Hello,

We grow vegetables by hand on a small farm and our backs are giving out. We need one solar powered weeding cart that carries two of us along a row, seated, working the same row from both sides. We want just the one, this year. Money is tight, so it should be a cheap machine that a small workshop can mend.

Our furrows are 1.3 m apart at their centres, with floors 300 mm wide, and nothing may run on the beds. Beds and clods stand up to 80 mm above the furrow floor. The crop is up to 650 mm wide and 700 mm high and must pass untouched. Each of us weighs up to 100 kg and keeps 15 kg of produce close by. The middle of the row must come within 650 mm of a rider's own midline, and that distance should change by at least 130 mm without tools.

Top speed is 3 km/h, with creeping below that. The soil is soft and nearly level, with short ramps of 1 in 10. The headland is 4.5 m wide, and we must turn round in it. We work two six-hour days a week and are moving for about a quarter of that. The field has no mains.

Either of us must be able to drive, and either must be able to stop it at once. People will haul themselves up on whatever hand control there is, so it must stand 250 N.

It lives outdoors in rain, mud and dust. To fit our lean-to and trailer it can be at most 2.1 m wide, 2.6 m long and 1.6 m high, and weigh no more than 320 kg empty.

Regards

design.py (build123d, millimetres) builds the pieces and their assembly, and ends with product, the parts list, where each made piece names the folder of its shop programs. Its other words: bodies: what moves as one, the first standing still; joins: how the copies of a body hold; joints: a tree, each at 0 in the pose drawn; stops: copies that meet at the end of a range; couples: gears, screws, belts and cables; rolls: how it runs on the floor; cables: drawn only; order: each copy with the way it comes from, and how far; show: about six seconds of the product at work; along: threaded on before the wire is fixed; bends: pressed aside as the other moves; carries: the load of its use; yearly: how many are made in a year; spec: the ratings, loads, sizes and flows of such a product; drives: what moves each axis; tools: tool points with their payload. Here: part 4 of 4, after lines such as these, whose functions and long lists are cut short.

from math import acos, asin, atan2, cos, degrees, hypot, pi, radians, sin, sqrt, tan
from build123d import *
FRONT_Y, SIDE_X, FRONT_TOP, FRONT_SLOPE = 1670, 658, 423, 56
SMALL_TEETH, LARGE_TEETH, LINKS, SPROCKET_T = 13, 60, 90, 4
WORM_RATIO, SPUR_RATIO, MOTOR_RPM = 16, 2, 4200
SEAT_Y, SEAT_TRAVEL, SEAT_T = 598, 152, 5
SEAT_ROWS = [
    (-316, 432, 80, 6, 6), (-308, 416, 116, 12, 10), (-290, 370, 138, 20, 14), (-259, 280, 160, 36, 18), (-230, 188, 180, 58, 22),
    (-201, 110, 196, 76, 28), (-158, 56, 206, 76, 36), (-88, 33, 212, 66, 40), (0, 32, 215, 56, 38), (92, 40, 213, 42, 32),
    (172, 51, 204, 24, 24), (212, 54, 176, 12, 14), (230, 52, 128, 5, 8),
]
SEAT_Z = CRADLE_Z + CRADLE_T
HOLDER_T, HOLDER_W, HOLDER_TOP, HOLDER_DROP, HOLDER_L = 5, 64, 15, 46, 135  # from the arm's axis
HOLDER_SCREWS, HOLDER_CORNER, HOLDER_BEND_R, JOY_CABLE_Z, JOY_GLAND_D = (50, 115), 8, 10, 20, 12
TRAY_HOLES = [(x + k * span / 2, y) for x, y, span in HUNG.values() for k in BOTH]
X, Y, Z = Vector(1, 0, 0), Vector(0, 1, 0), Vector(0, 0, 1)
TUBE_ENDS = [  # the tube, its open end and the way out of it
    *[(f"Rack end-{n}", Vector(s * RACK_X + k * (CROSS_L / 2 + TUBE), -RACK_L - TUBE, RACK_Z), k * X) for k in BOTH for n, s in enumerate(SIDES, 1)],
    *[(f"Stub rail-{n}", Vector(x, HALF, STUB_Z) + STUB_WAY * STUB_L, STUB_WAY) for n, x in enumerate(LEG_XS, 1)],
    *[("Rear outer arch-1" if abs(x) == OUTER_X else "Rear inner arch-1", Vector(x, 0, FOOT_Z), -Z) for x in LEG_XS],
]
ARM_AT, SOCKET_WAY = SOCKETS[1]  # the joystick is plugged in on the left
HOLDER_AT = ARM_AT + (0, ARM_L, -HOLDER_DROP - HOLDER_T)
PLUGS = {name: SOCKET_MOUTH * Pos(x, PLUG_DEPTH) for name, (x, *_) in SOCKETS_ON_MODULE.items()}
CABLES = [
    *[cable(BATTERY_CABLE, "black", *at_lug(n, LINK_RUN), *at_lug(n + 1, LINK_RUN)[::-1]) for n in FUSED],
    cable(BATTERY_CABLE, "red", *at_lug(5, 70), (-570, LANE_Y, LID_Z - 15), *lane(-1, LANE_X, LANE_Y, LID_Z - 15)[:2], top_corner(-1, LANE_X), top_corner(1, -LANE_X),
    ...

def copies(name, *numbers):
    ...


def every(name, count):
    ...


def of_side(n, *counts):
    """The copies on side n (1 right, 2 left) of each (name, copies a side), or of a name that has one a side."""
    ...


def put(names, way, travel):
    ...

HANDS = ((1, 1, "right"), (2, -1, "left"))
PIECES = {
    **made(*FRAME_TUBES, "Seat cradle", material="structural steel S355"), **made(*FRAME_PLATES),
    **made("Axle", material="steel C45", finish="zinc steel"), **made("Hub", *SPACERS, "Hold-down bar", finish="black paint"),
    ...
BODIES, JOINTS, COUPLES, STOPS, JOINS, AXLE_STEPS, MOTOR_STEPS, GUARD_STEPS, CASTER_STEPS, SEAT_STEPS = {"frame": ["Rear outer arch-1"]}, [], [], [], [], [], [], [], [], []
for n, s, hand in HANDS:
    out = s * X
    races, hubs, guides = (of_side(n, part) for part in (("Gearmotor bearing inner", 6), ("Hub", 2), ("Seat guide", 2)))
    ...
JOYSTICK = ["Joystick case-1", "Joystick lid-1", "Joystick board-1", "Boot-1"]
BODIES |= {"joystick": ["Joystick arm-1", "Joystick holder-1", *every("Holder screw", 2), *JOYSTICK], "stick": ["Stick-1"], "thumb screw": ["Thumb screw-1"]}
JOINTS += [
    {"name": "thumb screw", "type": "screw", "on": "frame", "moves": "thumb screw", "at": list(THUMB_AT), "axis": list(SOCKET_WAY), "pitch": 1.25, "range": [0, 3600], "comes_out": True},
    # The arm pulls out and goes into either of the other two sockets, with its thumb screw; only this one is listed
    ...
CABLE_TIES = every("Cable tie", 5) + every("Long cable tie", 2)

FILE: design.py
JOINS += [
    ["Joystick socket-3", "Rear inner arch-1", "weld"], ["Joystick holder-1", "Joystick arm-1", "weld"],
    *[[*pair, "weld"] for pair in zip(every("Socket nut", 3), every("Joystick socket", 3))],
    *[[nut_, "Tray-1", "press"] for nut_ in every("Tray nut", len(TRAY_HOLES))],
    *[[f"Tube plug-{n}", tube_, "press"] for n, (tube_, _, _) in enumerate(TUBE_ENDS, 1)],
    *[[f"{name}-1", "Socket strip-1", "snap"] for name in PLUGS],
    *[[*pair, "press"] for pair in zip(every("Terminal cap", 3), copies("Terminal nut", 9, 10, 11))],
    *[[cap, battery_, "press"] for cap, battery_ in zip(every("Vent cap", 4), every("Battery", 4))],
    *[[tie, "Rear inner arch-1", "tie"] for tie in CABLE_TIES],
    *[[tie, f"Roof bearer-{n}", "tie"] for n in (1, 2) for tie in of_side(n, ("Bearer tie", 2))],
]

ORDER = [
    {"put": ["Rear outer arch-1"]}, put(every("Arch tie", 2) + every("Rear strut", 2), Y, 40), put("Rear inner arch-1", Y, 40),
    put(every("Cross tube", 2) + every("Joystick socket", 3), Y, 60), put(every("Socket nut", 3), Y, 40), put(["Right motor bracket-1", "Left motor bracket-1"], -Y, 200),
    put(every("Rack side", 4), -Y, 30), put(every("Rack end", 2), -Y, 30), put(every("Rack chock", 2), Z, 30), put(every("Rack brace", 4), -Y - Z, 60), put(every("Rack strap", 4), -Z, 30),
    put(every("Stub rail", 4), Y, 30), put(every("Leg doubler", 4), Y, 30), put(every("Bracket rib", 2), Y, 30), put(copies("Cross tube", 3, 4), Z, 40), put(every("Seat rail", 4), Y, 30), put(every("Rail doubler", 4), Z, 40),
    put(every("Seat rung", 2) + every("Guide rung", 2) + every("Foot rung", 2), Z, 40),
    put(every("Right hand riser", 2) + every("Left hand riser", 2), Y, 30), put(every("Roof bearer", 2), Z, 40), put(every("Stop tab", 2), Z, 30),
    {"group": "tray", "steps": [{"put": ["Tray-1"]}, put(every("Tray nut", len(TRAY_HOLES)), Z, 30)]}, put("@tray", Z, 40),
    put("Front outer arch-1", Y, 40), put(copies("Arch tie", *range(3, 11)), Y, 40), put("Front inner arch-1", Y, 40), put(every("Caster mount", 2), -Z, 30),
    *[put(f"Tube plug-{n}", way, 20) for n, (_, _, way) in enumerate(TUBE_ENDS, 1)],
    *CASTER_STEPS, *AXLE_STEPS, *MOTOR_STEPS, *GUARD_STEPS, *SEAT_STEPS,
    put(["Power module-1", "Power module cover-1", "Power board-1", "Socket strip-1"], -Z, 60), put(["Charge controller-1", "Charge controller cover-1", "Charge board-1"], -Z, 60),
    put(["Breaker-1", *every("Breaker terminal", 2)], -Z, 60), put(["Negative post-1", "Post terminal-1"], -Z, 60), put(["Panel fuse-1", "Charge fuse-1"], -Z, 60),
    put(every("Tray screw", len(TRAY_HOLES)), -Z, 70), put(every("Stop button", 2), -Z, 40), put(every("Stop nut", 2), Z, 30),
    *[put(of_side(n, "Panel frame", "Panel seal", "Panel backsheet", "Solar cells", "Panel glass", "Junction box"), Z, 60) for n in (1, 2)],
    put(every("Panel washer", 8), -Z, 20), put(every("Panel bolt", 8), -Z, 50),
    {"group": "joystick", "steps": [{"put": ["Joystick arm-1"]}, put("Joystick holder-1", Y, 20), put([*JOYSTICK, "Stick-1"], Y, 220), put(every("Holder screw", 2), -Z, 20)]},
    put("@joystick", Y, 60), {"put": ["Thumb screw-1"], "path": [list(SOCKET_WAY * 20), list(Y * 60)]},
    *[put(of_side(n, "Battery", "Vent cap", ("Battery terminal", 2)), Z, 300) for n in (1, 2, 3, 4)],
    *[put(f"Hold-down bar-{n}", s * X, 260) for n, s, hand in HANDS], put(every("Hold-down washer", 4), -Z, 10), put(every("Hold-down bolt", 4), -Z, 90),
    put([f"{name}-1" for name in PLUGS], -Y, 30), put(copies("Cable lug", 7, 8, 9), -Z, 30), put(["Charge lug-1", "Cable lug-10"], -Z, 30), put("Charge lug-2", -Z, 30),
    put(copies("Terminal nut", 9, 10, 11), -Z, 30), put(every("Terminal cap", 3), -Z, 30),
    put(every("Cable lug", 6) + every("Fused lug", 2), Z, 30), put(every("Terminal nut", 8), Z, 30), {"put": CABLE_TIES + every("Bearer tie", 4), "in_place": "tied"},
]

RATIO = WORM_RATIO * SPUR_RATIO * LARGE_TEETH / SMALL_TEETH
RIDER_KG = 115  # a 100 kg rider with 15 kg of produce

product = {
    "name": "Solar two-seat weeding cart",
    "yearly": 1,
    "pieces": PIECES,
    "bodies": BODIES,
    "joins": JOINS,
    "joints": JOINTS,
    "stops": STOPS,
    "couples": COUPLES,
    "bends": [["Boot-1", "Stick-1"]],
    # 0.8 N m at the armature, 2 N m at the 45 A limit, and 68% through worm, gears and chain: 3 km/h
    "drives": [{"joint": f"{hand} wheel", "by": of_side(n, "Motor stator", "Armature"), "rated": 80, "peak": 200, "speed": round(6 * MOTOR_RPM / RATIO), "brake": True} for n, s, hand in HANDS],
    "rolls": {"along": list(Y), "wheels": [[f"{hand} {joint}", f"{tyre_}-{n}"] for joint, tyre_ in (("wheel", "Tyre"), ("caster", "Caster tyre")) for n, s, hand in HANDS]},
    "tools": [{"on": f"Seat-{n}", "at": [s * SIDE_X, SEAT_Y, SEAT_Z + SEAT_ROWS[8][1]], "payload_kg": RIDER_KG} for n, s, hand in HANDS],
    "carries": [{"on": [f"Seat-{n}"], "newtons": 10 * RIDER_KG} for n in (1, 2)],
    "cables": CABLES,
    "order": ORDER,
    "show": [
        {"move": {"right seat": -70, "left seat": -70}, "seconds": 0.9},
        {"move": {"stick.tilt": -15}, "seconds": 0.3},
        {"move": {"roll": 1200}, "seconds": 2.2},
        {"move": {"stick.tilt": 0, "stick.lean": 15, "right swivel": -70, "left swivel": -70}, "seconds": 0.6},
        {"move": {"stick.tilt": 15, "stick.lean": 0, "right swivel": -180, "left swivel": -180}, "seconds": 0.6},
        {"move": {"roll": 600}, "seconds": 1.1},
        {"move": {"stick.tilt": 0, "right seat": 70, "left seat": 70}, "seconds": 0.9},
    ],
    "spec": {"grams": 267000, "size": [1750, 2160, 1400], "volts": 24, "watts": 700,
             "loads": [{"joint": "right wheel", "newton_metres": 200}, {"on": "Joystick holder-1", "newtons": 250, "way": [0, 0, -1], "at": list(HOLDER_AT + (0, HOLDER_SCREWS[1], HOLDER_T))}]},
}
